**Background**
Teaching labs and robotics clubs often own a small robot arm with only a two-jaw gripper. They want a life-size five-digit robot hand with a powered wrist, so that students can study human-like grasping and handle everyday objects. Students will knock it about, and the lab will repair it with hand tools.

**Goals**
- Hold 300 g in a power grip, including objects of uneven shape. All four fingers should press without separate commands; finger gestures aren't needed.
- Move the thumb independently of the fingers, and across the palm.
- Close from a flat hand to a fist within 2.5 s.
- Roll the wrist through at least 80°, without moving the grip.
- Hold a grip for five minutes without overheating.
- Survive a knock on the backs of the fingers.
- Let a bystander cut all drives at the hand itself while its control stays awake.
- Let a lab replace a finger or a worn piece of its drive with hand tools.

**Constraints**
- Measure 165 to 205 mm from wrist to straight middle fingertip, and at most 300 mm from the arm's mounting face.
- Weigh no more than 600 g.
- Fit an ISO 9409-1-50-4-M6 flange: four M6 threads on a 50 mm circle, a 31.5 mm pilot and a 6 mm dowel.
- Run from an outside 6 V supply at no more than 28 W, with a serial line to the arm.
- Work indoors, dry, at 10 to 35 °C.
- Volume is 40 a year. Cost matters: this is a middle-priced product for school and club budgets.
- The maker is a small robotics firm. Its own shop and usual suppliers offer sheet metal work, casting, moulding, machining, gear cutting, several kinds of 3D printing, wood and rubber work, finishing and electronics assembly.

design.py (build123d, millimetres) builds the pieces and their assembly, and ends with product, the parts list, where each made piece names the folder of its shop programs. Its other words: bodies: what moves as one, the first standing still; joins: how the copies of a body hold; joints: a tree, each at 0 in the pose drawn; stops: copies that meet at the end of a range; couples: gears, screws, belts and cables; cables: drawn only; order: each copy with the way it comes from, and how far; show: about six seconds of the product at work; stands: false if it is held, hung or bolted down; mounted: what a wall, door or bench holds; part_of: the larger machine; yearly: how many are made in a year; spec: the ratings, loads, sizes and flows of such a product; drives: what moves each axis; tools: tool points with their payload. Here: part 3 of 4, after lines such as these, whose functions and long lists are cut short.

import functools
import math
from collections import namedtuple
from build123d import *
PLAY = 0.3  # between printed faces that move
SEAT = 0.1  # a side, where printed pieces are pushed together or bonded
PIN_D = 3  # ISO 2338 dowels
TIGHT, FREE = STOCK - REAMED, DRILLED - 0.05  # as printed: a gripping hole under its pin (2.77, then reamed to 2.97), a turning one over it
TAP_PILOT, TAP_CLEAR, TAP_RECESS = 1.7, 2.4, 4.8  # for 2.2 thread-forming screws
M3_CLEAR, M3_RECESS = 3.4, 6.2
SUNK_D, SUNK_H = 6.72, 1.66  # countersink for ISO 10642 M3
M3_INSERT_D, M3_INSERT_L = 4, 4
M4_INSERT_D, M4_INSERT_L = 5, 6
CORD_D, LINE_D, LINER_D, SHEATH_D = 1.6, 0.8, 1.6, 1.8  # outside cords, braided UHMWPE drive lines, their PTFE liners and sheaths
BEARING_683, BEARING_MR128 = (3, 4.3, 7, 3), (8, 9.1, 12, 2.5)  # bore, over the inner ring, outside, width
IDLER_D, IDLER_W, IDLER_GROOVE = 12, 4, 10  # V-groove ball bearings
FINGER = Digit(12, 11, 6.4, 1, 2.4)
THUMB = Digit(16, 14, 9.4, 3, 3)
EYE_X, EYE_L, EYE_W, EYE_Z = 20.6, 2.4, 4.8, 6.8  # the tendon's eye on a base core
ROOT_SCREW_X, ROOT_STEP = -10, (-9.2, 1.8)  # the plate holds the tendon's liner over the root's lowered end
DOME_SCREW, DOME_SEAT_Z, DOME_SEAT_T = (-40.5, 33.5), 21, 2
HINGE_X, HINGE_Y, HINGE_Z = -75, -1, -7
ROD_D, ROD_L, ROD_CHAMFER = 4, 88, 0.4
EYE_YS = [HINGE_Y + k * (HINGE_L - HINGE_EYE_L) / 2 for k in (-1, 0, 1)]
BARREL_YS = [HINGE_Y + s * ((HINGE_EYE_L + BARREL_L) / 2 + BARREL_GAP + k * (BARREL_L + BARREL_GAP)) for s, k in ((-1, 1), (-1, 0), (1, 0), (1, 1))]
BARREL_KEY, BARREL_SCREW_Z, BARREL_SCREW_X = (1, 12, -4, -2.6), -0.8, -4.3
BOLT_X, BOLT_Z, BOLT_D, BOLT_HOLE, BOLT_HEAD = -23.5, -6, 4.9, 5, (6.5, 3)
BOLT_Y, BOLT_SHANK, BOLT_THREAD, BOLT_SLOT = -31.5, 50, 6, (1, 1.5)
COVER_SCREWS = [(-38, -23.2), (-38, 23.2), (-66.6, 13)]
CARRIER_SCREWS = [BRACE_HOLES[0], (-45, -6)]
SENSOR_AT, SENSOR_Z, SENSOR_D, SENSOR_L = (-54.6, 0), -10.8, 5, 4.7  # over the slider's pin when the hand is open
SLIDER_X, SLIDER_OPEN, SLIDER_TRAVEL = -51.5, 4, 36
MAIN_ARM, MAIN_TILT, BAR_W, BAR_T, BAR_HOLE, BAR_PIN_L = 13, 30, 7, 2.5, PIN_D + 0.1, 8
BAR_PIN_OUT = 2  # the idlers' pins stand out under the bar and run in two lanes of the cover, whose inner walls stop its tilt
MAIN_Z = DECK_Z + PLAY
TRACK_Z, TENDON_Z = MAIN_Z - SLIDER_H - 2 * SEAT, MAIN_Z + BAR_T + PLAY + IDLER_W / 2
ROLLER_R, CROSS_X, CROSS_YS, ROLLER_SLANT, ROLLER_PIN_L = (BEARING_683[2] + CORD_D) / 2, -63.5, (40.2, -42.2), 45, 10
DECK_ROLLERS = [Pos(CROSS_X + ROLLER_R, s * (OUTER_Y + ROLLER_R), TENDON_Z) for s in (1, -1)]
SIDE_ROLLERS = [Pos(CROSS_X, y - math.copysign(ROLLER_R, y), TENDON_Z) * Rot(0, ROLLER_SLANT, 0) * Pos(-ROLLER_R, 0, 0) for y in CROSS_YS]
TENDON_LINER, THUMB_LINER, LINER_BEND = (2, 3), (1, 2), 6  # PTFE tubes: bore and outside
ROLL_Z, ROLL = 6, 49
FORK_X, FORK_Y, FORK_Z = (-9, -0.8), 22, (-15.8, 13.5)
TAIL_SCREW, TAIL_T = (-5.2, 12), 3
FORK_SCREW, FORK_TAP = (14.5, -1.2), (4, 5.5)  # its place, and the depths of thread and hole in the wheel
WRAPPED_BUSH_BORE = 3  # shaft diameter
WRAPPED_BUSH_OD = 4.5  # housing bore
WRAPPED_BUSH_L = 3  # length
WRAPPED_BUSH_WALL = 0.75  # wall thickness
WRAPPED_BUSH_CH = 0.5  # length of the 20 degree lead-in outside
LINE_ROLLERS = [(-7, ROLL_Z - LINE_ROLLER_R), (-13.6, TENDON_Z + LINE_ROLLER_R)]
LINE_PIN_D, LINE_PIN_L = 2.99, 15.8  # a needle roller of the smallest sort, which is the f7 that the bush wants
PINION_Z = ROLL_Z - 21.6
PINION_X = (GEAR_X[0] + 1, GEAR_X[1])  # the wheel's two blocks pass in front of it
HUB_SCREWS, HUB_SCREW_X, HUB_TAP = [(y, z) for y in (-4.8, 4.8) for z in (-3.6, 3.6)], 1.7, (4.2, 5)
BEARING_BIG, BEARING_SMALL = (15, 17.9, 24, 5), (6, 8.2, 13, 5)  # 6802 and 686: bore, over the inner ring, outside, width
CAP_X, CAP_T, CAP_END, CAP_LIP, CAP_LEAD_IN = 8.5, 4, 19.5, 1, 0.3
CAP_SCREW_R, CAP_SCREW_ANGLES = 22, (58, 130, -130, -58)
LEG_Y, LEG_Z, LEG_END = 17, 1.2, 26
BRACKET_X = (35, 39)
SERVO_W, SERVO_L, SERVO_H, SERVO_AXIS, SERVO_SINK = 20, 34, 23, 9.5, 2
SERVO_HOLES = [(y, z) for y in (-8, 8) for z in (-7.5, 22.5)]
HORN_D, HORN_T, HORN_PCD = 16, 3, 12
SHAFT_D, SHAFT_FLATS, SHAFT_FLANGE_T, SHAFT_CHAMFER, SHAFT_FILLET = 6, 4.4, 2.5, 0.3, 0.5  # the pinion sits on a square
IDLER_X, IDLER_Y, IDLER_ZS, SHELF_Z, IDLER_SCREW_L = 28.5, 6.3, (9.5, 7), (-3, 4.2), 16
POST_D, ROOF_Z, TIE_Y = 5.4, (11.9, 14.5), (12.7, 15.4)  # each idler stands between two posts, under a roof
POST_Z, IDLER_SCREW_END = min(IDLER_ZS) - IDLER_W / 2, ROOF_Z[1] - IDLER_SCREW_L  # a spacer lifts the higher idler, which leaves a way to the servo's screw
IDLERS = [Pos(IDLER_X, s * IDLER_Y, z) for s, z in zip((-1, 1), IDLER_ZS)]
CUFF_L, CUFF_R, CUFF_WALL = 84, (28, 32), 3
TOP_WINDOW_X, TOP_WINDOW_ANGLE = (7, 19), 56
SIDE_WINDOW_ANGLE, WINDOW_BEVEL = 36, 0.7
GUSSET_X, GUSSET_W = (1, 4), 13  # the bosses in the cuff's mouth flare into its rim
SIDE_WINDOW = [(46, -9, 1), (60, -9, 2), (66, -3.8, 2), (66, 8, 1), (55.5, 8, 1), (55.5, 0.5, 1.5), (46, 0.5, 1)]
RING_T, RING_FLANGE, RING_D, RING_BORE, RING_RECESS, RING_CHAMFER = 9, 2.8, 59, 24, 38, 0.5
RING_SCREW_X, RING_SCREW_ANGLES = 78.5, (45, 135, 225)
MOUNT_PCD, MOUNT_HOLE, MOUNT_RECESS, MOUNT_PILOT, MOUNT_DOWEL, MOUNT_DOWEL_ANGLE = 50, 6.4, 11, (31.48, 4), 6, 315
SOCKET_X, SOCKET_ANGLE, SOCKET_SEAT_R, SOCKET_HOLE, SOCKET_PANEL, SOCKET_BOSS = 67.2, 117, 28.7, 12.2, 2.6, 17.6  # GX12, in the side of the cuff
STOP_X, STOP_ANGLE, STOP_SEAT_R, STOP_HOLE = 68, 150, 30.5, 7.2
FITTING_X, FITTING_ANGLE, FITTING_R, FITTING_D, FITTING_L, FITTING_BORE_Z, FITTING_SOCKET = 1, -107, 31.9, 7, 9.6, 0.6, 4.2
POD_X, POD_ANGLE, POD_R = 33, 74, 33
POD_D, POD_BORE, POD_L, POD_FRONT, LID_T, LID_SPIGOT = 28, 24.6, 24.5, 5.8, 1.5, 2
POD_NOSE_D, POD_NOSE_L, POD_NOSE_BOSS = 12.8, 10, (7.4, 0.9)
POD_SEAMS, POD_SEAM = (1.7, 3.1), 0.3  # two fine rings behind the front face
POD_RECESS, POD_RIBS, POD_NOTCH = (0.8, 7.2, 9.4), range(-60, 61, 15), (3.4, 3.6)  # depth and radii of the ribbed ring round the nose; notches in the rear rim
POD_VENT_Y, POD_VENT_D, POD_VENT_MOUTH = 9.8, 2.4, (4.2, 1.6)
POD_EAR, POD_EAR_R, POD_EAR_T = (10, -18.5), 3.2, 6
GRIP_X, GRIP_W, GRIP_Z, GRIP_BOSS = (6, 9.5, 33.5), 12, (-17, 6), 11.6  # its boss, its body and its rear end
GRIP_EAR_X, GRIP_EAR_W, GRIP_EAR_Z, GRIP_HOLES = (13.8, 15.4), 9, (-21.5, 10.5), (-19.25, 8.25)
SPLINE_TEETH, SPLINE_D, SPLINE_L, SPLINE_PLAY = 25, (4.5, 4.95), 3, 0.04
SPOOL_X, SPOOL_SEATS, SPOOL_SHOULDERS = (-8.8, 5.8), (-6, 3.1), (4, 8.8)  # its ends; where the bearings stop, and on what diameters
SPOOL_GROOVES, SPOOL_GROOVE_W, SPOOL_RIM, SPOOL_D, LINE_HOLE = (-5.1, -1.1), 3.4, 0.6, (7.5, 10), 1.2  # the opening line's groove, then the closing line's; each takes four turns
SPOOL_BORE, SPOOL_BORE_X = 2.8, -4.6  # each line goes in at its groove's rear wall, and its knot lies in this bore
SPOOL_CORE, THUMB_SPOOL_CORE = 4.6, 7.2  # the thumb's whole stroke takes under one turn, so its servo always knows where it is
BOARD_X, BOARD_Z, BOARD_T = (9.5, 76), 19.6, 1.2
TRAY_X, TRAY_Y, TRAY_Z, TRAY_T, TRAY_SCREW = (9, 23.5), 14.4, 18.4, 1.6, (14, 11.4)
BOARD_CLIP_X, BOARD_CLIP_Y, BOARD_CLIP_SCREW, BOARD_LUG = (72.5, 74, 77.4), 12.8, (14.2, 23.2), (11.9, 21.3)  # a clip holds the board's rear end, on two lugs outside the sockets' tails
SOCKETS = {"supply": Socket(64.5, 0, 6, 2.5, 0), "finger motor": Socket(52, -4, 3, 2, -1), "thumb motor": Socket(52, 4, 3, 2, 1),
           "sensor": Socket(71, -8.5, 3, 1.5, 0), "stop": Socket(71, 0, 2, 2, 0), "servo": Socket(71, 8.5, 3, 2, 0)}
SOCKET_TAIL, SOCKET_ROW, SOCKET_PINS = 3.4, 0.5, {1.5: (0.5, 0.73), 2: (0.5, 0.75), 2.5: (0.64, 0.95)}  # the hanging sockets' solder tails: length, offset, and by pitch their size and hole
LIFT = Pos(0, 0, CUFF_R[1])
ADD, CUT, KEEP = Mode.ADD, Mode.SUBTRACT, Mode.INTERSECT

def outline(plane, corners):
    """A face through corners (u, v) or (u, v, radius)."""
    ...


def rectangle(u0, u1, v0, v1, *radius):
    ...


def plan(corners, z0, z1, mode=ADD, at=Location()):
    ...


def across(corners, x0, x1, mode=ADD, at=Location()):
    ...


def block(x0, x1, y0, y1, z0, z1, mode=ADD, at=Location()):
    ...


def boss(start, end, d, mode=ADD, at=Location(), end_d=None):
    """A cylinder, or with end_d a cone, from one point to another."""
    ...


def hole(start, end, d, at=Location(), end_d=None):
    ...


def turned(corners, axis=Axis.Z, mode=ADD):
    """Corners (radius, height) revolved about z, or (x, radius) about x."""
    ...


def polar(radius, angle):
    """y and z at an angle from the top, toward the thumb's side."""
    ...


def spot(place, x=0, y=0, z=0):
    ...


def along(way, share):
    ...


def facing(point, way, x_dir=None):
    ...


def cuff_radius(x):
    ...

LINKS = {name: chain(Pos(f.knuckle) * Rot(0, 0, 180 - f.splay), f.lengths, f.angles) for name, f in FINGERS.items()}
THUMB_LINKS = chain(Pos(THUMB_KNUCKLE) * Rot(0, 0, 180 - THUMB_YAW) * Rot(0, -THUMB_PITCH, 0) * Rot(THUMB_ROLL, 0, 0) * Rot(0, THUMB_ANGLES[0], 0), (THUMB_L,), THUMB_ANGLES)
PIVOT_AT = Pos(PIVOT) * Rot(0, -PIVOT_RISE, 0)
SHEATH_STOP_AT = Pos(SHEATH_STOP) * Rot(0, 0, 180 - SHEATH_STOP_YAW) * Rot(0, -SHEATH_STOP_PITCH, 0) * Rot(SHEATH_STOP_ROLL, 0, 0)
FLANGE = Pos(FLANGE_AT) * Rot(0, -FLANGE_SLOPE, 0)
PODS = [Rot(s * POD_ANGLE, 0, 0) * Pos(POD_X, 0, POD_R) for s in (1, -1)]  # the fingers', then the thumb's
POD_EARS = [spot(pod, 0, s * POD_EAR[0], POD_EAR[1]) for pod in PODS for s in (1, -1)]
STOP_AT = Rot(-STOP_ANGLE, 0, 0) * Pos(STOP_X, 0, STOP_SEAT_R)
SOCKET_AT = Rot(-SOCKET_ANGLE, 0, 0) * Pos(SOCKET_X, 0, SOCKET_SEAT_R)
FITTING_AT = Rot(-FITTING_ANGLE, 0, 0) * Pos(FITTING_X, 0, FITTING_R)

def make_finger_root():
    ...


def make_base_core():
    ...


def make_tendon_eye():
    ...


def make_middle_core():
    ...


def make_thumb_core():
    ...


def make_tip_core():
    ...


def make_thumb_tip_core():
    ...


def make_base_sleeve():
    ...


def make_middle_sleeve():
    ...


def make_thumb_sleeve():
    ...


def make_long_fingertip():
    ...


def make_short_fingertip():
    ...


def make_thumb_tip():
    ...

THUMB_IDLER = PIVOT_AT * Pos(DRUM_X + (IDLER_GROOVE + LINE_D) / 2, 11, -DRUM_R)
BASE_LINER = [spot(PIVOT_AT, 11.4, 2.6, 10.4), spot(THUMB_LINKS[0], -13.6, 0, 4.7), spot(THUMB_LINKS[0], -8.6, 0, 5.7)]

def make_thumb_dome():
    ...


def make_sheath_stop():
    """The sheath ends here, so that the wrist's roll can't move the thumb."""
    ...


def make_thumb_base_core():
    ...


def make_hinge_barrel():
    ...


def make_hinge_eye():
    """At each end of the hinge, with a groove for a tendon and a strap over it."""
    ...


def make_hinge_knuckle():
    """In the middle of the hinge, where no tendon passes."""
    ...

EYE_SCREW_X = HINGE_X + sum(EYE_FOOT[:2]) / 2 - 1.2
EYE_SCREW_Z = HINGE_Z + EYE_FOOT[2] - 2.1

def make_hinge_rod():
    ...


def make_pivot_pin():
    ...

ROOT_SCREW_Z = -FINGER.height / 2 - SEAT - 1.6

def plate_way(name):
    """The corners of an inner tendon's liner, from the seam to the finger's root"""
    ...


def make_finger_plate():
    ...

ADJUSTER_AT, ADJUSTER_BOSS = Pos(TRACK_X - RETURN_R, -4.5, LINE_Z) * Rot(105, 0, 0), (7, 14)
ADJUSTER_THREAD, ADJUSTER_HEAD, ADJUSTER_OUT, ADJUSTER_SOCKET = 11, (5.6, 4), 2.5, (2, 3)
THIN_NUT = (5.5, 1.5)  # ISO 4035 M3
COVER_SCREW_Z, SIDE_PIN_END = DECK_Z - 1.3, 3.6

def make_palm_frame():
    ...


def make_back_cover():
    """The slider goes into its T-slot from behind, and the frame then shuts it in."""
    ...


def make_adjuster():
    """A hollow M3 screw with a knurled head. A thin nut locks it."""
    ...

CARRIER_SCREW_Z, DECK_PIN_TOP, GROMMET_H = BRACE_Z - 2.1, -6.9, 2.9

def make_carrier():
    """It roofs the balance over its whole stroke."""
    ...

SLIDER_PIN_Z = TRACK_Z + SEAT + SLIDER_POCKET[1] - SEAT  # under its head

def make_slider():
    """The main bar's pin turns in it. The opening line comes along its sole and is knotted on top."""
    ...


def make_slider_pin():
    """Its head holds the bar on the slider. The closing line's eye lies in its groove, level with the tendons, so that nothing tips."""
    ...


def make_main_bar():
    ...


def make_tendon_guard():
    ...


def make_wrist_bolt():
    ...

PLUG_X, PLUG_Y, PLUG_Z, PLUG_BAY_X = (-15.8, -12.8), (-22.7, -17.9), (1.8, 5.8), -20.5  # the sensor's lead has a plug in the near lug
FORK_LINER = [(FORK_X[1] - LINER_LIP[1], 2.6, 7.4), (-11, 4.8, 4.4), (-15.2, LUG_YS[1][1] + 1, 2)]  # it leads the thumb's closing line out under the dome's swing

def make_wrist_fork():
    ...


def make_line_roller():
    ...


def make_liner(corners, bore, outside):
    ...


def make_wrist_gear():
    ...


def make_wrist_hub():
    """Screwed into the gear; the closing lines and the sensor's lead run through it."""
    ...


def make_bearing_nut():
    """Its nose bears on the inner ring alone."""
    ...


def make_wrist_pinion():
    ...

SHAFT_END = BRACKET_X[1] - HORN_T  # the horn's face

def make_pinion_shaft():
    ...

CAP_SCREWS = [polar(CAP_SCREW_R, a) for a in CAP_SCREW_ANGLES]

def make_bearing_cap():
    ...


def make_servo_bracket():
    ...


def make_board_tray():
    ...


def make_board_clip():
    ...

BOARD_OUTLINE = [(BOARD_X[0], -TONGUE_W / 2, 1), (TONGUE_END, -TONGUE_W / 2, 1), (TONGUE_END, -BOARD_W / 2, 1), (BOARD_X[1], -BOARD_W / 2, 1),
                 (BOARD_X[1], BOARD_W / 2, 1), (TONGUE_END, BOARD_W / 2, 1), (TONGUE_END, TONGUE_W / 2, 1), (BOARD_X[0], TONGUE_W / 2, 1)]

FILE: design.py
def poles(socket):
    return [(k - (socket.poles - 1) / 2) * socket.pitch for k in range(socket.poles)]


def make_controller_board():
    with BuildPart() as board:
        plan(BOARD_OUTLINE, 0, BOARD_T)
        for socket in SOCKETS.values():
            for u in poles(socket) * (not socket.side):
                hole((socket.x + SOCKET_ROW, u - socket.y, 0), (socket.x + SOCKET_ROW, u - socket.y, BOARD_T), SOCKET_PINS[socket.pitch][1])
    return board.part


# Cuff
RING_X = CUFF_L - RING_T
MOUNT_HOLES = [polar(MOUNT_PCD / 2, angle) for angle in range(0, 360, 90)]
RING_SCREWS = [Rot(-angle, 0, 0) * Pos(RING_SCREW_X, 0, cuff_radius(RING_SCREW_X)) for angle in RING_SCREW_ANGLES]
MOUNT_SEAT = CUFF_L - RING_FLANGE
CLIP_POCKETS = [(BOARD_CLIP_Y + 1.2, 3), (BOARD_CLIP_SCREW[0] + 2.6, 1.2)]  # the ring is cut away round the board's clip and its screws: half width, depth


def make_cuff():
    (front, rear), (w0, w1), seat, (clip_y, clip_z), (lug_y, lug_z) = CUFF_R, TOP_WINDOW_X, RING_D / 2 + SEAT, BOARD_CLIP_SCREW, BOARD_LUG
    with BuildPart() as window:
        revolve(outline(Plane.XZ.rotated((TOP_WINDOW_ANGLE, 0, 0)), rectangle(w0, w1, front - CUFF_WALL - 0.1, rear + 4)), Axis.X, -2 * TOP_WINDOW_ANGLE)
        fillet([e for e in window.edges().filter_by(GeomType.LINE) if abs(e.tangent_at().X) < 0.1], 1.5)
    with BuildPart() as cuff:
        turned([(0, CUFF_WALL - front, 0.6), (0, -front, 1), (CUFF_L, -rear, 1.2), (CUFF_L, CUFF_WALL - rear)], Axis.X)
        for s in (1, -1):
            plan([(u, -s * v, *r) for u, v, *r in SIDE_WINDOW], 22, 40, CUT, Rot(s * SIDE_WINDOW_ANGLE, 0, 0))
        add(window.part, mode=CUT)
        chamfer([e for wire in cuff.faces().sort_by(SortBy.AREA)[-1].inner_wires() for e in wire.edges()], WINDOW_BEVEL)
        for angle in CAP_SCREW_ANGLES:
            at = Rot(-angle, 0, 0)
            across([(-3.6, CAP_SCREW_R - 3.5, 3.4), (3.6, CAP_SCREW_R - 3.5, 3.4), (3.6, front - 2), (-3.6, front - 2)], 1, CAP_X, at=at)
            across([(-3.6, CAP_SCREW_R), (3.6, CAP_SCREW_R), (GUSSET_W / 2, front - 3.2), (0, front - 2), (-GUSSET_W / 2, front - 3.2)], *GUSSET_X, at=at)
            hole((CAP_X, 0, CAP_SCREW_R), (CAP_X - M3_INSERT_L - 1.5, 0, CAP_SCREW_R), M3_INSERT_D, at)
        for pod in PODS:
            length, ear = POD_L + LID_T + PLAY, POD_EAR[0] + POD_EAR_R + PLAY
            hole((-PLAY, 0, 0), (length, 0, 0), POD_D + 2 * PLAY, pod)
            plan([(-2.5, -ear, 1), (length, -ear), (length, ear), (-2.5, ear, 1), (-2.5, 8), (-12, 8, 6), (-12, -8, 6), (-2.5, -8)], -13, 5, CUT, pod)
            plan(rectangle(0, GRIP_X[2] + PLAY, -GRIP_W / 2 - PLAY, GRIP_W / 2 + PLAY, 0.5), -13, 5, CUT, pod)
        block(1, FITTING_L - 1, -2.1, 2.1, -4.9, 0, CUT, FITTING_AT)  # the fitting's seat
        # Seats for the rear ring's screws, room for the arm's, and two lugs for the board's clip
        for place in RING_SCREWS:
            hole((0, 0, 0), (0, 0, 1), SUNK_D, place)
            hole((0, 0, 0), (0, 0, -SUNK_H), SUNK_D, place, M3_CLEAR)
            hole((0, 0, 0), (0, 0, -4), M3_CLEAR, place)
        for y, z in MOUNT_HOLES:
            hole((RING_X + 2, y, z), (CUFF_L, y, z), MOUNT_RECESS)
        for s in (1, -1):
            across([(s * lug_y, lug_z, 1), (s * 19.6, lug_z), (s * 17, 24.4), (s * lug_y, 27)], BOARD_CLIP_X[0] - 6.5, BOARD_CLIP_X[0])
            hole((BOARD_CLIP_X[0], s * clip_y, clip_z), (RING_X + 1, s * clip_y, clip_z), TAP_RECESS + SEAT)
            hole((BOARD_CLIP_X[0] - 5.6, s * clip_y, clip_z), (BOARD_CLIP_X[0], s * clip_y, clip_z), TAP_PILOT)
        # Flat seats for the supply socket and the stop button
        boss((0, 0, 0), (0, 0, SOCKET_PANEL), SOCKET_BOSS - 1, at=SOCKET_AT)
        hole((0, 0, SOCKET_PANEL), (0, 0, 5), SOCKET_BOSS + 4, SOCKET_AT)
        hole((0, 0, -4), (0, 0, 0), GX_FLANGE[0] + 2 * SEAT, SOCKET_AT)
        block(0, GX_FLANGE[0], -SOCKET_HOLE / 2, SOCKET_HOLE / 2, -4, 0, CUT, SOCKET_AT)  # the flange's seat runs out into the ring's
        hole((0, 0, 0), (0, 0, SOCKET_PANEL), SOCKET_HOLE, SOCKET_AT)
        boss((0, 0, -3), (0, 0, 0), 12.5, at=STOP_AT)
        hole((0, 0, 0), (0, 0, 4), 15, STOP_AT)
        hole((0, 0, -6), (0, 0, -2), 13, STOP_AT)
        hole((0, 0, -6), (0, 0, 0), STOP_HOLE, STOP_AT)
        hole((RING_X, 0, 0), (CUFF_L, 0, 0), 2 * seat)
    return cuff.part

def make_rear_ring():
    (pilot_d, pilot_l), r, c = MOUNT_PILOT, RING_D / 2, RING_CHAMFER
    with BuildPart() as ring:
        turned([(RING_X, RING_RECESS / 2), (RING_X, r - c), (RING_X + c, r), (CUFF_L - c, r), (CUFF_L, r - c), (CUFF_L, pilot_d / 2), (CUFF_L + pilot_l - c, pilot_d / 2),
                (CUFF_L + pilot_l, pilot_d / 2 - c), (CUFF_L + pilot_l, RING_BORE / 2), (MOUNT_SEAT, RING_BORE / 2), (MOUNT_SEAT, RING_RECESS / 2)], Axis.X)
        for angle in range(0, 360, 90):
            at = Rot(-angle, 0, 0)
            across(rectangle(-MOUNT_RECESS / 2, MOUNT_RECESS / 2, RING_BORE / 2, RING_D), RING_X, MOUNT_SEAT, CUT, at)
            hole((RING_X, 0, MOUNT_PCD / 2), (CUFF_L, 0, MOUNT_PCD / 2), MOUNT_HOLE, at)
        for half, deep in CLIP_POCKETS:
            across(rectangle(-half, half, 0, RING_D), RING_X, RING_X + deep, CUT)
        y, z = polar(MOUNT_PCD / 2, MOUNT_DOWEL_ANGLE)
        hole((RING_X, y, z), (CUFF_L, y, z), MOUNT_DOWEL)
        for angle in RING_SCREW_ANGLES:
            hole((RING_SCREW_X, 0, r), (RING_SCREW_X, 0, RING_RECESS / 2 - 1), 3, Rot(-angle, 0, 0))
    return ring.part


def make_cord_fitting():
    r, half = FITTING_D / 2, FITTING_L / 2
    with BuildPart() as fitting:
        turned([(0, 0), (0, r, 0.8), (half - 0.3, r, 0.6), (half - 0.3, r - 0.9), (half + 0.3, r - 0.9), (half + 0.3, r, 0.6), (FITTING_L, r, 0.8), (FITTING_L, 0)], Axis.X)
        block(1.1, FITTING_L - 1.1, -2, 2, -4.9, -2)
        hole((0, 0, FITTING_BORE_Z), (FITTING_L, 0, FITTING_BORE_Z), LINE_HOLE)
        for x, way, d in ((0, 1, SHEATH_D), (FITTING_L, -1, LINER_D)):  # sheath and liner are bonded in their sockets, and stop on the web between
            hole((x, 0, FITTING_BORE_Z), (x + way * FITTING_SOCKET, 0, FITTING_BORE_Z), d + 2 * SEAT)
    return fitting.part


# Actuators, each piece about the spool's axis from the housing's front face, the lid from its rear end
OPENING_X, CLOSING_X = (x + SPOOL_GROOVE_W / 2 for x in SPOOL_GROOVES)
TIE_XS = [x + SPOOL_GROOVE_W - LINE_HOLE / 2 - SEAT for x in SPOOL_GROOVES]
LINE_R, THUMB_SPOOL_R = (SPOOL_CORE + LINE_D) / 2, (THUMB_SPOOL_CORE + LINE_D) / 2  # a spool winds its closing line on, and pays its opening line out
NOSE_MOUTH, NOSE_STEP, NOSE_BOSS = (Vector(OPENING_X - 0.2, -2.7, LINE_R), Vector(-9.4, -7.4, 3.3)), 0.45, 4.2  # the socket for the opening line's sheath
SPOOL_BEARINGS = [(SPOOL_SEATS[0] - BEARING_683[3], BEARING_683), (SPOOL_SEATS[1], BEARING_MR128)]
SEAT_RELIEF = 0.6  # the reamer runs out in it


def make_actuator_housing():
    r, nose, ear_x, (y, z), (deep, r0, r1), half = POD_D / 2, POD_NOSE_D / 2, BRACKET_X[1] - POD_X, POD_EAR, POD_RECESS, GRIP_W / 2 + 2 * SEAT
    with BuildPart() as housing:
        seams = [corner for x in POD_SEAMS for corner in ((x - POD_SEAM, r), (x, r - POD_SEAM), (x + POD_SEAM, r))]
        turned([(-POD_NOSE_L, 0), (-POD_NOSE_L, nose, 1.2), (0, nose), (0, r - 1), (1, r), *seams, (POD_L, r), (POD_L, 0)], Axis.X)
        across([(*polar(POD_NOSE_BOSS[0] / math.sqrt(3), a), 1.5) for a in range(0, 360, 60)], -POD_NOSE_L - POD_NOSE_BOSS[1], -POD_NOSE_L)
        turned(rectangle(0, deep, r0, r1), Axis.X, CUT)
        for angle in POD_RIBS:
            block(0, deep, -0.45, 0.45, r0 - 0.5, r1 + 0.5, at=Rot(angle, 0, 0))
        for s in (1, -1):
            block(POD_L - POD_NOTCH[0], POD_L, s * (r - 0.8), s * POD_D, -POD_NOTCH[1], 0, CUT)
            boss((ear_x, s * y, z), (ear_x + POD_EAR_T, s * y, z), 2 * POD_EAR_R)
            across([(s * (y + POD_EAR_R), z), (s * (y + POD_EAR_R), -4.6), (0, -10), (0, z - 1), (s * y, z - 1)], ear_x, ear_x + POD_EAR_T)
            hole((ear_x, s * y, z), (ear_x + POD_EAR_T, s * y, z), M3_CLEAR)
            hole((0, s * POD_VENT_Y, 0), (POD_FRONT, s * POD_VENT_Y, 0), POD_VENT_D)
            hole((0, s * POD_VENT_Y, 0), (POD_VENT_MOUTH[1], s * POD_VENT_Y, 0), POD_VENT_MOUTH[0])
        # Room for the servo, and a boss for each of its ears
        hole((POD_FRONT, 0, 0), (POD_L, 0, 0), POD_BORE)
        boss((ear_x, 0, GRIP_HOLES[0]), (GRIP_EAR_X[0], 0, GRIP_HOLES[0]), 4.6)
        block(POD_FRONT, GRIP_EAR_X[0], -2.5, 2.5, GRIP_Z[1] + PLAY, r - 1)
        block(GRIP_X[1] - PLAY, POD_L, -half, half, GRIP_Z[0] - 2 * SEAT, 0, CUT)
        for v in GRIP_HOLES:
            hole((GRIP_EAR_X[0] - 5.6, 0, v), (GRIP_EAR_X[0], 0, v), TAP_PILOT)
        # The opening line's sheath stops on a step; the bore hugs the spool's rims, so that a slack line stays in its groove
        boss(along(NOSE_MOUTH, 0.2), NOSE_MOUTH[1], NOSE_BOSS)
        hole(along(NOSE_MOUTH, -0.2), NOSE_MOUTH[1], LINE_HOLE)
        hole(along(NOSE_MOUTH, NOSE_STEP), NOSE_MOUTH[1], SHEATH_D + 2 * SEAT)
        hole((SPOOL_X[0] - 0.8, 0, 0), (0, 0, 0), BEARING_683[1] + 0.7)
        for d, x in zip(SPOOL_D, (SPOOL_SEATS[0], SPOOL_GROOVES[0] + SPOOL_GROOVE_W - PLAY)):
            hole((x, 0, 0), (POD_FRONT, 0, 0), d + 2 * PLAY)
        for x, (_, _, outside, _) in SPOOL_BEARINGS:
            hole((x, 0, 0), (POD_FRONT, 0, 0), outside - TIGHT)
            hole((x, 0, 0), (x + SEAT_RELIEF, 0, 0), outside + PLAY)
        across([(-4.6, -2), (-7, -r - 1), (7, -r - 1), (4.6, -2)], SPOOL_GROOVES[0], SPOOL_SEATS[1], CUT)  # window for the closing line, and for threading both
    return housing.part


def make_thumb_housing():
    with BuildPart() as housing:
        mirror(make_actuator_housing(), Plane.XZ)
    return housing.part


def make_actuator_lid():
    """The servo's tail clocks it, and the cuff's wall keeps it on."""
    half = GRIP_W / 2 + 2 * SEAT
    with BuildPart() as lid:
        turned([(-LID_SPIGOT, 0), (-LID_SPIGOT, POD_BORE / 2 - 0.5), (0.4 - LID_SPIGOT, POD_BORE / 2 - SEAT), (0, POD_BORE / 2 - SEAT), (0, POD_D / 2), (LID_T, POD_D / 2, 0.8), (LID_T, 0)], Axis.X)
        across(rectangle(-half, half, -POD_D, GRIP_Z[1] + 2 * SEAT, 2), -LID_SPIGOT, LID_T, CUT)
    return lid.part


def spline(play=0):
    """The corners of the servo's 25-tooth spline."""
    return [polar(SPLINE_D[k % 2] / 2 + play / 2, 180 * k / SPLINE_TEETH) for k in range(2 * SPLINE_TEETH)]


def spool_profile(core):
    """x and radius, from the small bearing's end."""
    (front, rear), (small, big), (opening, closing), (d0, d1), w, c = SPOOL_X, SPOOL_SEATS, SPOOL_GROOVES, SPOOL_D, SPOOL_GROOVE_W, 0.2
    steps = [(front + c, BEARING_683[0]), (small, SPOOL_SHOULDERS[0]), (opening - SPOOL_RIM, d0), (opening, SPOOL_CORE), (opening + w, d1), (closing, core), (closing + w, d1),
             (closing + w + SPOOL_RIM, SPOOL_SHOULDERS[1]), (big, BEARING_MR128[0]), (rear - c, 0)]
    return [(front, BEARING_683[0] / 2 - c), *((x, d / 2) for (x0, d), (x1, _) in zip(steps, steps[1:]) for x in (x0, x1)), (rear, BEARING_MR128[0] / 2 - c)]


def spool(core):
    front, rear = SPOOL_X
    with BuildPart() as part:
        turned([(front, 0), *spool_profile(core), (rear, 0)], Axis.X)
        across(spline(SPLINE_PLAY), rear - SPLINE_L, rear, CUT)
        hole((SPOOL_BORE_X, 0, 0), (rear, 0, 0), SPOOL_BORE)
        for x in TIE_XS:
            hole((x, 0, 0), (x, 0, SPOOL_D[1]), LINE_HOLE)
    return part.part


def make_spool():
    return spool(SPOOL_CORE)


def make_thumb_spool():
    return spool(THUMB_SPOOL_CORE)


# Bought parts
CAP_HEADS = {2: (3.8, 1.5), 3: (5.5, 2.5)}  # ISO 4762: head and key
SERVO_THREAD_L = 7
GX_THREAD, GX_FRONT, GX_BACK, GX_FLANGE, GX_BORE, GX_CUP, GX_PIN_CIRCLE, GX_NUT = 12, 9.5, 6.5, (15, 2), 9.6, 3.5, 5.4, (14, 2)  # GX12-4
STOP_THREAD, STOP_BODY, STOP_PANEL, STOP_NUT, STOP_TAGS, STOP_STROKE = 7, (9.5, 10), 2, (10, 1.8), 4, 1.5
JST = {1.5: (3, 3.5, 4.5, 5.6), 2: (3.9, 4.5, 6, 8), 2.5: (4.9, 5.8, 7, 9.8)}  # ZH, PH and XH: length over the end poles, width, height, mated height


def shank(d, length):
    return [(0, -length), (0.38 * d, -length), (d / 2, 0.12 * d - length)]


def add_hexagon(flats, z0, z1, mode=CUT):
    plan([polar(flats / math.sqrt(3), a) for a in range(30, 390, 60)], z0, z1, mode)


def make_cap_screw(d, length):
    head, key = CAP_HEADS[d]
    with BuildPart() as screw:
        turned([*shank(d, length), (d / 2, 0), (head / 2, 0), (head / 2, 0.9 * d), (0.46 * head, d), (0, d)])
        add_hexagon(key, 0.45 * d, d)
    return screw.part


def make_countersunk_screw(length, d=3, head=SUNK_D):
    with BuildPart() as screw:
        turned([*shank(d, length), (d / 2, (d - head) / 2), (head / 2, 0), (0, 0)])
        add_hexagon(2, -1.3, 0)
    return screw.part


def make_tapping_screw(length, d=2.2, head=4.2, high=1.83):
    with BuildPart() as screw:
        turned([(0, -length), (0.2, -length), (d / 2, 0.8 * d - length), (d / 2, 0), (head / 2, 0), (head / 2, 1.06), (1.4, high), (0, high)])
        block(-1.1, 1.1, -0.25, 0.25, 0.85, high, CUT)
        block(-0.25, 0.25, -1.1, 1.1, 0.85, high, CUT)
    return screw.part


def make_ring(bore, outside, z0, z1):
    with BuildPart() as ring:
        turned(rectangle(bore / 2, outside / 2, z0, z1))
    return ring.part


def make_dowel(length, d=PIN_D):
    with BuildPart() as pin:
        boss((0, 0, 0), (0, 0, length), d)
        chamfer(pin.edges().filter_by(GeomType.CIRCLE), PIN_D / 10)
    return pin.part


def make_bearing(bore, over_inner, outside, width):
    """The inner ring and the outer one."""
    with BuildPart() as outer:
        turned(rectangle(over_inner / 2 + 0.1, outside / 2, 0, width))
        chamfer(outer.edges().filter_by(GeomType.CIRCLE).group_by(SortBy.RADIUS)[-1], 0.3 if width > 4 else 0.15)
    return make_ring(bore, over_inner, 0, width), outer.part


def make_wrapped_bush_bush():
    lead = WRAPPED_BUSH_CH * math.tan(math.radians(20))
    with BuildPart() as bush:
        Cylinder(WRAPPED_BUSH_OD / 2, WRAPPED_BUSH_L, align=(Align.CENTER, Align.CENTER, Align.MIN))
        chamfer(bush.edges().filter_by(GeomType.CIRCLE), WRAPPED_BUSH_CH, lead, reference=bush.faces().filter_by(GeomType.CYLINDER)[0])
        Cylinder(WRAPPED_BUSH_BORE / 2, 3 * WRAPPED_BUSH_L, mode=Mode.SUBTRACT)
        chamfer(bush.edges().filter_by(GeomType.CIRCLE).filter_by(lambda e: abs(e.radius - WRAPPED_BUSH_BORE / 2) < 0.01), 0.2 * WRAPPED_BUSH_WALL)
        with Locations((0, -WRAPPED_BUSH_OD / 2, 0)):
            Box(0.1 + 0.008 * WRAPPED_BUSH_OD, WRAPPED_BUSH_OD, 3 * WRAPPED_BUSH_L, mode=Mode.SUBTRACT)  # the joint
    return bush.part


def make_idler():
    """The inner ring and the grooved outer one."""
    r, half = IDLER_D / 2, IDLER_W / 2
    with BuildPart() as outer:
        turned([(2.9, -half), (r, -half), (r, -1.3), (IDLER_GROOVE / 2, -0.4), (IDLER_GROOVE / 2, 0.4), (r, 1.3), (r, half), (2.9, half)])
    return make_ring(3, 5.6, -half, half), outer.part


def make_grip_servo():
    """About x, as it lies in its housing."""
    (nose, front, rear), half = GRIP_X, GRIP_W / 2
    with BuildPart() as case:
        across(rectangle(-half, half, *GRIP_Z, 2), front, rear)
        fillet(case.faces().sort_by(Axis.X)[-1].edges(), 0.8)
        boss((nose, 0, 0), (front, 0, 0), GRIP_BOSS)
        across(rectangle(-GRIP_EAR_W / 2, GRIP_EAR_W / 2, *GRIP_EAR_Z, 3), *GRIP_EAR_X)
        hole((nose, 0, 0), (front + SEAT, 0, 0), SPLINE_D[1] + 0.06)
        for z in GRIP_HOLES:
            hole((GRIP_EAR_X[0], 0, z), (GRIP_EAR_X[1], 0, z), TAP_CLEAR - SEAT)
    return case.part


def make_grip_shaft():
    with BuildPart() as shaft:
        across(spline(), GRIP_X[0] - SPLINE_L, GRIP_X[0])
        boss((GRIP_X[0], 0, 0), (GRIP_X[1], 0, 0), SPLINE_D[1])
    return shaft.part


def make_servo_case():
    """About x from its front face."""
    with BuildPart() as case:
        across(rectangle(-SERVO_W / 2, SERVO_W / 2, -SERVO_AXIS, SERVO_L - SERVO_AXIS, 2), 0, SERVO_H)
        hole((0, 0, 0), (3.1, 0, 0), 8.1)
        hole((0, 0, 0), (0.2, 0, 0), HORN_D + 0.4)
        for y, z in SERVO_HOLES:
            hole((0, y, z), (SERVO_THREAD_L, y, z), 2)
    return case.part


def make_servo_horn():
    """Along z from its face, back into the servo."""
    with BuildPart() as horn:
        turned([(0, 0), (HORN_D / 2, 0), (HORN_D / 2, -HORN_T), (4, -HORN_T), (4, -HORN_T - 3), (0, -HORN_T - 3)])
        with PolarLocations(HORN_PCD / 2, 4, 45):
            Cylinder(1, 2 * HORN_T, mode=CUT)
    return horn.part


def make_home_sensor():
    with BuildPart() as sensor:
        turned([(0, 0), (SENSOR_D / 2, 0, 0.4), (SENSOR_D / 2, SENSOR_L - 1.1), (3.4, SENSOR_L - 1.1), (3.4, SENSOR_L - 0.3, 0.4), (2, SENSOR_L), (0, SENSOR_L)])
    return sensor.part


def make_sensor_plug():
    with BuildPart() as plug:
        block(*PLUG_X, *PLUG_Y, *PLUG_Z)
        block(PLUG_X[0] + 1.3, PLUG_X[0] + 1.6, PLUG_Y[0], PLUG_Y[0] + 0.4, *PLUG_Z, CUT)  # where its halves part
    return plug.part


def make_supply_socket():
    r, (flange_d, flange_t) = GX_THREAD / 2, GX_FLANGE
    with BuildPart() as socket:
        turned([(0, -GX_BACK), (r - 1, -GX_BACK), (r - 1, -flange_t), (flange_d / 2, -flange_t), (flange_d / 2, 0), (r, 0), (r, GX_FRONT - 0.4),
                (r - 0.4, GX_FRONT), (GX_BORE / 2, GX_FRONT), (GX_BORE / 2, 1), (0, 1)])
        block(-1.1, 1.1, 0, GX_BORE / 2 + 0.6, 1, GX_FRONT, CUT)  # keyway
        with PolarLocations(GX_PIN_CIRCLE / 2, 4, 45), Locations((0, 0, -GX_BACK - GX_CUP)):
            Cylinder(0.5, GX_CUP + GX_BACK + GX_FRONT - 2, align=(Align.CENTER, Align.CENTER, Align.MIN))
    return socket.part


def make_nut(thread, flats, thick):
    with BuildPart() as nut:
        add_hexagon(flats, 0, thick, ADD)
        hole((0, 0, 0), (0, 0, thick), thread)
    return nut.part


def make_stop_switch():
    (d, length), r = STOP_BODY, STOP_THREAD / 2
    with BuildPart() as switch:
        turned([(0, -STOP_PANEL - length), (d / 2, -STOP_PANEL - length), (d / 2, -STOP_PANEL), (r, -STOP_PANEL), (r, 3), (2.05, 3), (2.05, -3 - STOP_STROKE), (0, -3 - STOP_STROKE)])
        for s in (1, -1):
            block(s * 1.2, s * 2.8, -0.3, 0.3, -STOP_PANEL - length - STOP_TAGS, -STOP_PANEL - length)
    return switch.part


def make_stop_button():
    with BuildPart() as button:
        turned([(0, -3), (2, -3), (2, 5.5, 0.8), (0, 5.5)])
    return button.part


def make_header(socket):
    """A shrouded socket with a keyway, its mouth toward +z, and the plug in it."""
    ends, wide, high, mated = JST[socket.pitch]
    x, y = ((socket.poles - 1) * socket.pitch + ends) / 2, wide / 2
    with BuildPart() as header:
        block(-x, x, -y, y, 0, high)
        block(0.5 - x, x - 0.5, 0.5 - y, y - 0.5, 1.5, high, CUT)
        block(-0.8, 0.8, 0, y, 2.5, high, CUT)
        for u in poles(socket) * (not socket.side):
            boss((u, SOCKET_ROW, -SOCKET_TAIL), (u, SOCKET_ROW, 0), SOCKET_PINS[socket.pitch][0])
    with BuildPart() as plug:
        block(0.55 - x, x - 0.55, 0.55 - y, y - 0.55, 1.5, mated)
        block(-0.7, 0.7, 0, y, 3, mated)
        block(-x, x, 0.55 - y, y - 0.55, mated - 0.8, mated)
    return header.part, plug.part


# Where the copies lie
X, Y, Z = Vector(1, 0, 0), Vector(0, 1, 0), Vector(0, 0, 1)
ROOTS, MIDDLES, TIPS = ([links[k] for links in LINKS.values()] for k in (0, -2, -1))
BASES = [links[1] for links in LINKS.values() if len(links) == 4]
THUMB_PIN_L = THUMB.width
BARRELS = [Pos(HINGE_X, y, HINGE_Z) for y in BARREL_YS]
EYES = [Pos(HINGE_X, y, HINGE_Z) for y in EYE_YS]
BALANCE_IDLERS = [Pos(SLIDER_X, s * MAIN_ARM, TENDON_Z) for s in (1, -1)]
FORK_ROLLERS = [facing((x, 0, z), -Y, X) for x, z in LINE_ROLLERS]
TENDON_ROLLERS = DECK_ROLLERS + SIDE_ROLLERS
ADJUSTER_SEAT = ADJUSTER_AT * Pos(0, 0, ADJUSTER_BOSS[1])
ADJUSTER = ADJUSTER_SEAT * Pos(0, 0, ADJUSTER_OUT)
ROLL_AT, PINION_AT, SERVO_AT = Pos(0, 0, ROLL_Z), Pos(0, 0, PINION_Z), Pos(BRACKET_X[1], 0, PINION_Z)
HORN_AT = facing((SHAFT_END, 0, PINION_Z), -X, Z)
WRIST_BEARINGS = [facing((x, 0, ROLL_Z), X) for x in (CAP_X, CAP_END - BEARING_BIG[3])]
PINION_BEARING = facing((CAP_X, 0, PINION_Z), X)
TAIL_SCREWS = [(TAIL_SCREW[0], s * TAIL_SCREW[1]) for s in (1, -1)]
FORK_SCREWS = [(s * FORK_SCREW[0], ROLL_Z + FORK_SCREW[1]) for s in (1, -1)]


def header_at(name):
    """A socket lies on the board with its mouth to a side window, or hangs under it."""
    x, y, _, pitch, way = SOCKETS[name]
    _, wide, high, _ = JST[pitch]
    return facing((x, y - way * high / 2, BOARD_Z + BOARD_T + wide / 2), Y * way, X * -way) if way else facing((x, y, BOARD_Z), -Z, Y)


if __name__ == "__main__":
    finger_root, base_core, middle_core, tip_link = make_finger_root(), make_base_core(), make_middle_core(), make_tip_core()
    tendon_eye, base_sleeve, middle_sleeve = make_tendon_eye(), make_base_sleeve(), make_middle_sleeve()
    short_tip, long_tip = make_short_fingertip(), make_long_fingertip()
    barrel, hinge_eye = make_hinge_barrel(), make_hinge_eye()
    lid, grip_servo, grip_shaft = make_actuator_lid(), make_grip_servo(), make_grip_shaft()
    finger_pin, thumb_pin, bar_pin, roller_pin = map(make_dowel, (FINGER.width, THUMB_PIN_L, BAR_PIN_L, ROLLER_PIN_L))
    line_pin = make_dowel(LINE_PIN_L, LINE_PIN_D)
    tapper, sunk_m3x8, sunk_m3x16 = make_tapping_screw(6.5), make_countersunk_screw(8), make_countersunk_screw(IDLER_SCREW_L)
    (inner_683, outer_683), (inner_mr128, outer_mr128), line_roller, bush = make_bearing(*BEARING_683), make_bearing(*BEARING_MR128), make_line_roller(), make_wrapped_bush_bush()
    m2x5, m2x8, m3x8, m3x10, m3x12 = (make_cap_screw(d, length) for d, length in ((2, 5), (2, 8), (3, 8), (3, 10), (3, 12)))
    m3_insert, m4_insert = make_ring(3, M3_INSERT_D, -M3_INSERT_L, 0), make_ring(4, M4_INSERT_D, -M4_INSERT_L, 0)
    (big_inner, big_outer), (small_inner, small_outer), (idler_inner, idler_outer) = make_bearing(*BEARING_BIG), make_bearing(*BEARING_SMALL), make_idler()
    (supply_header, supply_plug), (motor_header, motor_plug) = make_header(SOCKETS["supply"]), make_header(SOCKETS["finger motor"])
    (signal_header, signal_plug), (home_header, home_plug), (stop_header, stop_plug) = (make_header(SOCKETS[name]) for name in ("servo", "sensor", "stop"))
    assembly = Compound(children=[
        LIFT * make_cuff(),  # Cuff-1
        LIFT * make_rear_ring(),  # Rear ring-1
        LIFT * FITTING_AT * make_cord_fitting(),  # Cord fitting-1
        *[LIFT * facing((CAP_X, y, z), X) * m3_insert for y, z in CAP_SCREWS],  # Cap insert
        *[LIFT * place * sunk_m3x8 for place in RING_SCREWS],  # Ring screw
        LIFT * SOCKET_AT * make_supply_socket(),  # Supply socket-1
        LIFT * SOCKET_AT * Pos(0, 0, SOCKET_PANEL) * make_nut(GX_THREAD, *GX_NUT),  # Socket nut-1
        LIFT * STOP_AT * make_stop_switch(),  # Stop switch-1
        LIFT * STOP_AT * make_stop_button(),  # Stop button-1
        LIFT * STOP_AT * make_nut(STOP_THREAD, *STOP_NUT),  # Stop nut-1
        LIFT * make_board_tray(),  # Board tray-1
        *[LIFT * Pos(TRAY_SCREW[0], s * TRAY_SCREW[1], TRAY_Z + TRAY_T) * m2x5 for s in (1, -1)],  # Tray screw
        LIFT * Pos(0, 0, BOARD_Z + BOARD_T) * Rot(180, 0, 0) * make_controller_board(),  # Controller board-1
        LIFT * make_board_clip(),  # Board clip-1
        *[LIFT * facing((BOARD_CLIP_X[1], s * BOARD_CLIP_SCREW[0], BOARD_CLIP_SCREW[1]), X) * tapper for s in (1, -1)],  # Clip screw
        LIFT * header_at("supply") * supply_header,  # Supply header-1
        LIFT * header_at("supply") * supply_plug,  # Supply plug-1
        *[LIFT * header_at(name) * motor_header for name in ("finger motor", "thumb motor")],  # Motor header
        *[LIFT * header_at(name) * motor_plug for name in ("finger motor", "thumb motor")],  # Motor plug
        LIFT * header_at("servo") * signal_header,  # Signal header-1
        LIFT * header_at("servo") * signal_plug,  # Signal plug-1
        LIFT * header_at("sensor") * home_header,  # Home header-1
        LIFT * header_at("sensor") * home_plug,  # Home plug-1
        LIFT * header_at("stop") * stop_header,  # Stop header-1
        LIFT * header_at("stop") * stop_plug,  # Stop plug-1
        LIFT * PODS[0] * make_actuator_housing(),  # Actuator housing-1
        LIFT * PODS[1] * make_thumb_housing(),  # Thumb housing-1
        *[LIFT * pod * Pos(POD_L, 0, 0) * lid for pod in PODS],  # Actuator lid
        *[LIFT * pod * grip_servo for pod in PODS],  # Grip servo
        *[LIFT * pod * grip_shaft for pod in PODS],  # Grip shaft
        *[LIFT * pod * facing((GRIP_EAR_X[1], 0, z), X) * tapper for pod in PODS for z in GRIP_HOLES],  # Grip screw
        LIFT * PODS[0] * make_spool(),  # Spool-1
        LIFT * PODS[1] * make_thumb_spool(),  # Thumb spool-1
        *[LIFT * pod * facing((SPOOL_BEARINGS[0][0], 0, 0), X) * inner_683 for pod in PODS],  # Nose bearing inner
        *[LIFT * pod * facing((SPOOL_BEARINGS[0][0], 0, 0), X) * outer_683 for pod in PODS],  # Nose bearing outer
        *[LIFT * pod * facing((SPOOL_BEARINGS[1][0], 0, 0), X) * inner_mr128 for pod in PODS],  # Spool bearing inner
        *[LIFT * pod * facing((SPOOL_BEARINGS[1][0], 0, 0), X) * outer_mr128 for pod in PODS],  # Spool bearing outer
        *[LIFT * facing((BRACKET_X[1] + POD_EAR_T, ear.Y, ear.Z), X) * m3x10 for ear in POD_EARS],  # Actuator screw
        *[LIFT * facing((BRACKET_X[1], ear.Y, ear.Z), X) * m3_insert for ear in POD_EARS],  # Actuator insert
        LIFT * make_servo_bracket(),  # Servo bracket-1
        *[LIFT * facing((LEG_END, s * LEG_Y, LEG_Z), X) * m3x12 for s in (1, -1)],  # Bracket screw
        LIFT * Pos(IDLER_X, -IDLER_Y, POST_Z) * make_ring(3.2, POST_D, 0, IDLER_ZS[0] - IDLER_ZS[1]),  # Idler spacer-1
        *[LIFT * place * idler_inner for place in (*IDLERS, *BALANCE_IDLERS, THUMB_IDLER)],  # Idler hub
        *[LIFT * place * idler_outer for place in (*IDLERS, *BALANCE_IDLERS, THUMB_IDLER)],  # Idler
        *[LIFT * Pos(IDLER_X, s * IDLER_Y, ROOF_Z[1]) * sunk_m3x16 for s in (-1, 1)],  # Idler screw
        *[LIFT * facing((IDLER_X, s * IDLER_Y, IDLER_SCREW_END), -Z) * m3_insert for s in (-1, 1)],  # Idler insert
        LIFT * SERVO_AT * make_servo_case(),  # Wrist servo-1
        *[LIFT * facing((BRACKET_X[0] + SERVO_SINK * (z > 0), y, PINION_Z + z), -X) * m2x8 for y, z in SERVO_HOLES],  # Servo screw
        LIFT * HORN_AT * make_servo_horn(),  # Servo horn-1
        LIFT * HORN_AT * make_pinion_shaft(),  # Pinion shaft-1
        *[LIFT * HORN_AT * Rot(0, 0, a) * Pos(HORN_PCD / 2, 0, SHAFT_FLANGE_T) * m2x5 for a in range(45, 360, 90)],  # Horn screw
        LIFT * PINION_AT * make_wrist_pinion(),  # Wrist pinion-1
        LIFT * facing((PINION_X[0], 0, PINION_Z), -X) * sunk_m3x8,  # Pinion screw-1
        LIFT * PINION_BEARING * small_inner,  # Pinion bearing inner-1
        LIFT * PINION_BEARING * small_outer,  # Pinion bearing outer-1
        LIFT * make_bearing_cap(),  # Bearing cap-1
        *[LIFT * facing((CAP_X + CAP_T, y, z), X) * m3x8 for y, z in CAP_SCREWS],  # Cap screw
        *[LIFT * place * big_inner for place in WRIST_BEARINGS],  # Wrist bearing inner
        *[LIFT * place * big_outer for place in WRIST_BEARINGS],  # Wrist bearing outer
        LIFT * ROLL_AT * make_wrist_gear(),  # Wrist gear-1
        LIFT * ROLL_AT * make_wrist_hub(),  # Wrist hub-1
        *[LIFT * facing((HUB_SCREW_X, y, ROLL_Z + z), -X) * m2x5 for y, z in HUB_SCREWS],  # Hub screw
        LIFT * facing((CAP_END, 0, ROLL_Z), X, Y) * make_bearing_nut(),  # Bearing nut-1
        *[LIFT * facing((FORK_X[0], y, z), -X) * m3x8 for y, z in FORK_SCREWS],  # Fork screw
        LIFT * make_wrist_fork(),  # Wrist fork-1
        *[LIFT * place * line_roller for place in FORK_ROLLERS],  # Line roller
        *[LIFT * place * Pos(0, 0, -WRAPPED_BUSH_L / 2) * bush for place in FORK_ROLLERS],  # Line roller bush
        *[LIFT * place * Pos(0, 0, -LINE_PIN_L / 2) * line_pin for place in FORK_ROLLERS],  # Line roller pin
        LIFT * make_liner(FORK_LINER, *THUMB_LINER),  # Fork liner-1
        *[LIFT * facing((x, y, FORK_Z[0]), -Z) * m3_insert for x, y in TAIL_SCREWS],  # Tail insert
        *[LIFT * facing((x, y, FORK_Z[0] - TAIL_T), -Z) * m3x8 for x, y in TAIL_SCREWS],  # Tail screw
        LIFT * make_sensor_plug(),  # Sensor plug-1
        LIFT * facing((BOLT_X, BOLT_Y, BOLT_Z), -Y, X) * make_wrist_bolt(),  # Wrist bolt-1
        LIFT * facing((BOLT_X, BOLT_Y + BOLT_SHANK + M4_INSERT_L, BOLT_Z), Y) * m4_insert,  # Bolt insert-1
        LIFT * make_palm_frame(),  # Palm frame-1
        LIFT * make_back_cover(),  # Back cover-1
        LIFT * ADJUSTER_SEAT * m3_insert,  # Adjuster insert-1
        LIFT * ADJUSTER * make_adjuster(),  # Adjuster-1
        LIFT * ADJUSTER_SEAT * make_nut(3, *THIN_NUT),  # Adjuster nut-1
        *[LIFT * facing((x, y, COVER_SCREW_Z), -Z) * tapper for x, y in COVER_SCREWS],  # Cover screw
        LIFT * make_carrier(),  # Carrier-1
        *[LIFT * facing((x, y, CARRIER_SCREW_Z), -Z) * tapper for x, y in CARRIER_SCREWS],  # Carrier screw
        LIFT * Pos(*SENSOR_AT, SENSOR_Z) * make_home_sensor(),  # Home sensor-1

        LIFT * Pos(SLIDER_X, 0, TRACK_Z + SEAT) * make_slider(),  # Slider-1
        LIFT * Pos(SLIDER_X, 0, MAIN_Z) * make_main_bar(),  # Main bar-1
        LIFT * Pos(SLIDER_X, 0, MAIN_Z) * make_tendon_guard(),  # Tendon guard-1
        *[LIFT * Pos(SLIDER_X, s * MAIN_ARM, MAIN_Z - BAR_PIN_OUT) * bar_pin for s in (1, -1)],  # Bar pin
        LIFT * Pos(SLIDER_X, 0, SLIDER_PIN_Z) * make_slider_pin(),  # Slider pin-1
        *[LIFT * place * Pos(0, 0, -BEARING_683[3] / 2) * inner_683 for place in TENDON_ROLLERS],  # Tendon roller hub
        *[LIFT * place * Pos(0, 0, -BEARING_683[3] / 2) * outer_683 for place in TENDON_ROLLERS],  # Tendon roller
        *[LIFT * place * Pos(0, 0, end - ROLLER_PIN_L) * roller_pin for place, end in zip(TENDON_ROLLERS, 2 * [DECK_PIN_TOP - TENDON_Z] + 2 * [SIDE_PIN_END])],  # Tendon roller pin
        LIFT * THUMB_IDLER * Pos(0, 0, -IDLER_W / 2) * m3_insert,  # Saddle insert-1
        LIFT * THUMB_IDLER * Pos(0, 0, IDLER_W / 2) * m3x8,  # Saddle screw-1
        *[LIFT * place * hinge_eye for place in EYES[::2]],  # Hinge eye
        LIFT * EYES[1] * make_hinge_knuckle(),  # Hinge knuckle-1
        *[LIFT * facing((EYE_SCREW_X, y, EYE_SCREW_Z), -Z) * tapper for y in EYE_YS],  # Eye screw
        LIFT * facing((HINGE_X, HINGE_Y - ROD_L / 2, HINGE_Z), Y) * make_hinge_rod(),  # Hinge rod-1
        *[LIFT * place * barrel for place in BARRELS],  # Hinge barrel
        *[LIFT * place * facing((BARREL_SCREW_X, 0, BARREL_SCREW_Z), X) * tapper for place in BARRELS],  # Barrel screw
        LIFT * make_finger_plate(),  # Finger plate-1
        LIFT * make_liner(plate_way("middle"), *TENDON_LINER),  # Middle liner-1
        LIFT * make_liner(plate_way("ring"), *TENDON_LINER),  # Ring liner-1
        *[LIFT * place * finger_root for place in ROOTS],  # Finger root
        *[LIFT * place * facing((ROOT_SCREW_X, 0, ROOT_SCREW_Z), -Z) * tapper for place in ROOTS],  # Root screw
        *[LIFT * place * base_core for place in BASES],  # Base core
        *[LIFT * place * base_sleeve for place in BASES],  # Base sleeve
        *[LIFT * place * Pos(EYE_X, 0, 0) * tendon_eye for place in BASES],  # Tendon eye
        *[LIFT * place * middle_core for place in MIDDLES],  # Middle core
        *[LIFT * place * middle_sleeve for place in MIDDLES],  # Middle sleeve
        *[LIFT * place * tip_link for place in TIPS],  # Tip core
        *[LIFT * place * short_tip for place in (TIPS[0], TIPS[3])],  # Short fingertip
        *[LIFT * place * long_tip for place in TIPS[1:3]],  # Long fingertip
        *[LIFT * place * facing((0, -FINGER.width / 2, 0), Y) * finger_pin for place in BASES + MIDDLES + TIPS],  # Finger pin
        LIFT * PIVOT_AT * facing((0, 0, 0), X) * make_pivot_pin(),  # Pivot pin-1
        LIFT * make_thumb_base_core(),  # Thumb base core-1
        LIFT * make_liner(BASE_LINER, *THUMB_LINER),  # Thumb liner-1
        LIFT * FLANGE * make_thumb_dome(),  # Thumb dome-1
        LIFT * Pos(*DOME_SCREW, DOME_SEAT_Z + DOME_SEAT_T) * tapper,  # Dome screw-1
        LIFT * SHEATH_STOP_AT * make_sheath_stop(),  # Sheath stop-1
        LIFT * THUMB_LINKS[1] * make_thumb_core(),  # Thumb core-1
        LIFT * THUMB_LINKS[1] * make_thumb_sleeve(),  # Thumb sleeve-1
        LIFT * THUMB_LINKS[2] * make_thumb_tip_core(),  # Thumb tip core-1
        LIFT * THUMB_LINKS[2] * make_thumb_tip(),  # Thumb tip-1
        *[LIFT * place * facing((0, -THUMB_PIN_L / 2, 0), Y) * thumb_pin for place in THUMB_LINKS[1:]],  # Thumb pin
    ])


# The product
def copies(name, *numbers):
    """Copies 1 to n, or those from the first number to the second."""
    first, last = (1, *numbers) if len(numbers) == 1 else numbers
    return [f"{name}-{k}" for k in range(first, last + 1)]


def listed(vector):
    return [round(v, 4) + 0 for v in Vector(vector)]


def point(where):
    return listed(Vector(where) + LIFT.position)


def heading(place, way):
    return spot(place, *way) - place.position


def made(name, material, finish):
    return {name: {"folder": name.lower().replace(" ", "_"), "material": material, "finish": finish}}


def unit(name, material, finish, grams, **more):
    return {"bought": name, "material": material, "finish": finish, "grams": grams, **more}


def thread(male, d, pitch, start, end):
    return {"male": male, "d": d, "pitch": pitch, "from": listed(start), "to": listed(end)}


def hinge(name, on, moves, place, way, span=None, **more):
    return {"name": name, "type": "hinge", "on": on, "moves": moves, "at": point(place.position), "axis": listed(heading(place, way)), **({"range": list(span)} if span else {}), **more}


def put(names, way=None, travel=20, **more):
    return {"put": [names] if isinstance(names, str) else names, **({"from": listed(Vector(way).normalized()), "travel": travel} if way is not None else {}), **more}


def group(name, *steps):
    return {"group": name, "steps": list(steps)}


GRIP_SERVO = "slim bus servo 23 x 12 x 27.5, 6 V, 0.6 N m and 1.3 A at stall, 110 rpm, absolute magnetic encoder, torque limit, overheat cut-out"
SERVO = "bus servo 20 x 34 x 26, 6 V, 1.1 N m and 2 A at stall, 97 rpm, magnetic encoder"
IDLER = "V-groove ball bearing 3 x 12 x 4"
GX12 = "GX12-4 keyed panel socket, 5 A a pin"
STOP = "latching push button 7 mm, normally closed, 30 V 1 A"
WHITE_NYLON = ["Cuff", "Cord fitting", "Board tray", "Board clip", "Palm frame", "Back cover", "Finger plate", "Base sleeve", "Middle sleeve", "Short fingertip", "Long fingertip",
               "Thumb dome", "Thumb sleeve", "Thumb tip"]
BLACK_NYLON = ["Actuator housing", "Thumb housing", "Actuator lid", "Servo bracket", "Wrist fork", "Carrier", "Hinge eye", "Hinge knuckle", "Hinge barrel", "Finger root", "Base core",
               "Tendon eye", "Tendon guard", "Sheath stop", "Middle core", "Tip core", "Thumb base core", "Thumb core", "Thumb tip core"]
STANDARD = {"TAPPING 2.2x6.5": ["Clip screw", "Grip screw", "Cover screw", "Carrier screw", "Eye screw", "Barrel screw", "Root screw", "Dome screw"],
            "ISO4762 M2x5": ["Hub screw", "Horn screw", "Tray screw"], "ISO4762 M2x8": ["Servo screw"], "ISO4762 M3x8": ["Cap screw", "Fork screw", "Tail screw", "Saddle screw"],
            "ISO4762 M3x10": ["Actuator screw"], "ISO4762 M3x12": ["Bracket screw"], "ISO10642 M3x16": ["Idler screw"], "ISO10642 M3x8": ["Pinion screw", "Ring screw"],
            "INSERT M3x4": ["Cap insert", "Actuator insert", "Idler insert", "Tail insert", "Saddle insert", "Adjuster insert"],
            "INSERT M4x6": ["Bolt insert"], "ISO4035 M3": ["Adjuster nut"],
            f"ISO2338 3x{FINGER.width}": ["Finger pin"], f"ISO2338 3x{THUMB_PIN_L}": ["Thumb pin"], f"ISO2338 3x{BAR_PIN_L}": ["Bar pin"],
            f"ISO2338 3x{ROLLER_PIN_L}": ["Tendon roller pin"],
            "BEARING 6802": ["Wrist bearing inner", "Wrist bearing outer"], "BEARING 686": ["Pinion bearing inner", "Pinion bearing outer"],
            "BEARING 683": ["Nose bearing inner", "Nose bearing outer", "Tendon roller hub", "Tendon roller"]}
HEADERS = {"Supply": ("JST XH, 6 poles, 3 A a pole", "B6B-XH-A", "XHP-6", 0.6), "Motor": ("JST PH, 3 poles, 2 A a pole", "S3B-PH-K", "PHR-3", 0.2),
           "Signal": ("JST PH, 3 poles, 2 A a pole", "B3B-PH-K", "PHR-3", 0.2), "Stop": ("JST PH, 2 poles, 2 A a pole", "B2B-PH-K", "PHR-2", 0.15),
           "Home": ("JST ZH, 3 poles, 1 A a pole", "B3B-ZR", "ZHR-3", 0.1)}
HEADER_COPIES = {"supply": "Supply {}-1", "finger motor": "Motor {}-1", "thumb motor": "Motor {}-2", "sensor": "Home {}-1", "servo": "Signal {}-1", "stop": "Stop {}-1"}

# Hub, horn and pinion screws, the bearing nut and the wrist bolt go in with thread lock
pieces = {name: {"bought": size} for size, names in STANDARD.items() for name in names}
for name in ("Actuator screw", "Cap screw", "Bracket screw", "Tray screw"):
    pieces[name]["finish"] = "blackened steel"
for name in WHITE_NYLON + BLACK_NYLON:
    pieces |= made(name, "PA12", "white plastic" if name in WHITE_NYLON else "black plastic")
pieces |= made("Controller board", "FR4", "black plastic")
pieces |= made("Slider", "acetal (POM)", "black plastic")
pieces |= made("Bearing cap", "aluminium 6061-T6", "black anodised aluminium")
for name in ("Rear ring", "Spool", "Thumb spool", "Pinion shaft", "Wrist hub", "Wrist gear", "Main bar"):
    pieces |= made(name, "aluminium 6061-T6", "aluminium")
for name in ("Wrist pinion", "Adjuster", "Bearing nut", "Line roller"):
    pieces |= made(name, "brass C360", "brass")
for name in ("Hinge rod", "Pivot pin", "Wrist bolt"):
    pieces |= made(name, "free-cutting steel 11SMnPb30", "blackened steel")
pieces |= made("Slider pin", "stainless steel 303", "steel")  # the home sensor sees its bright end
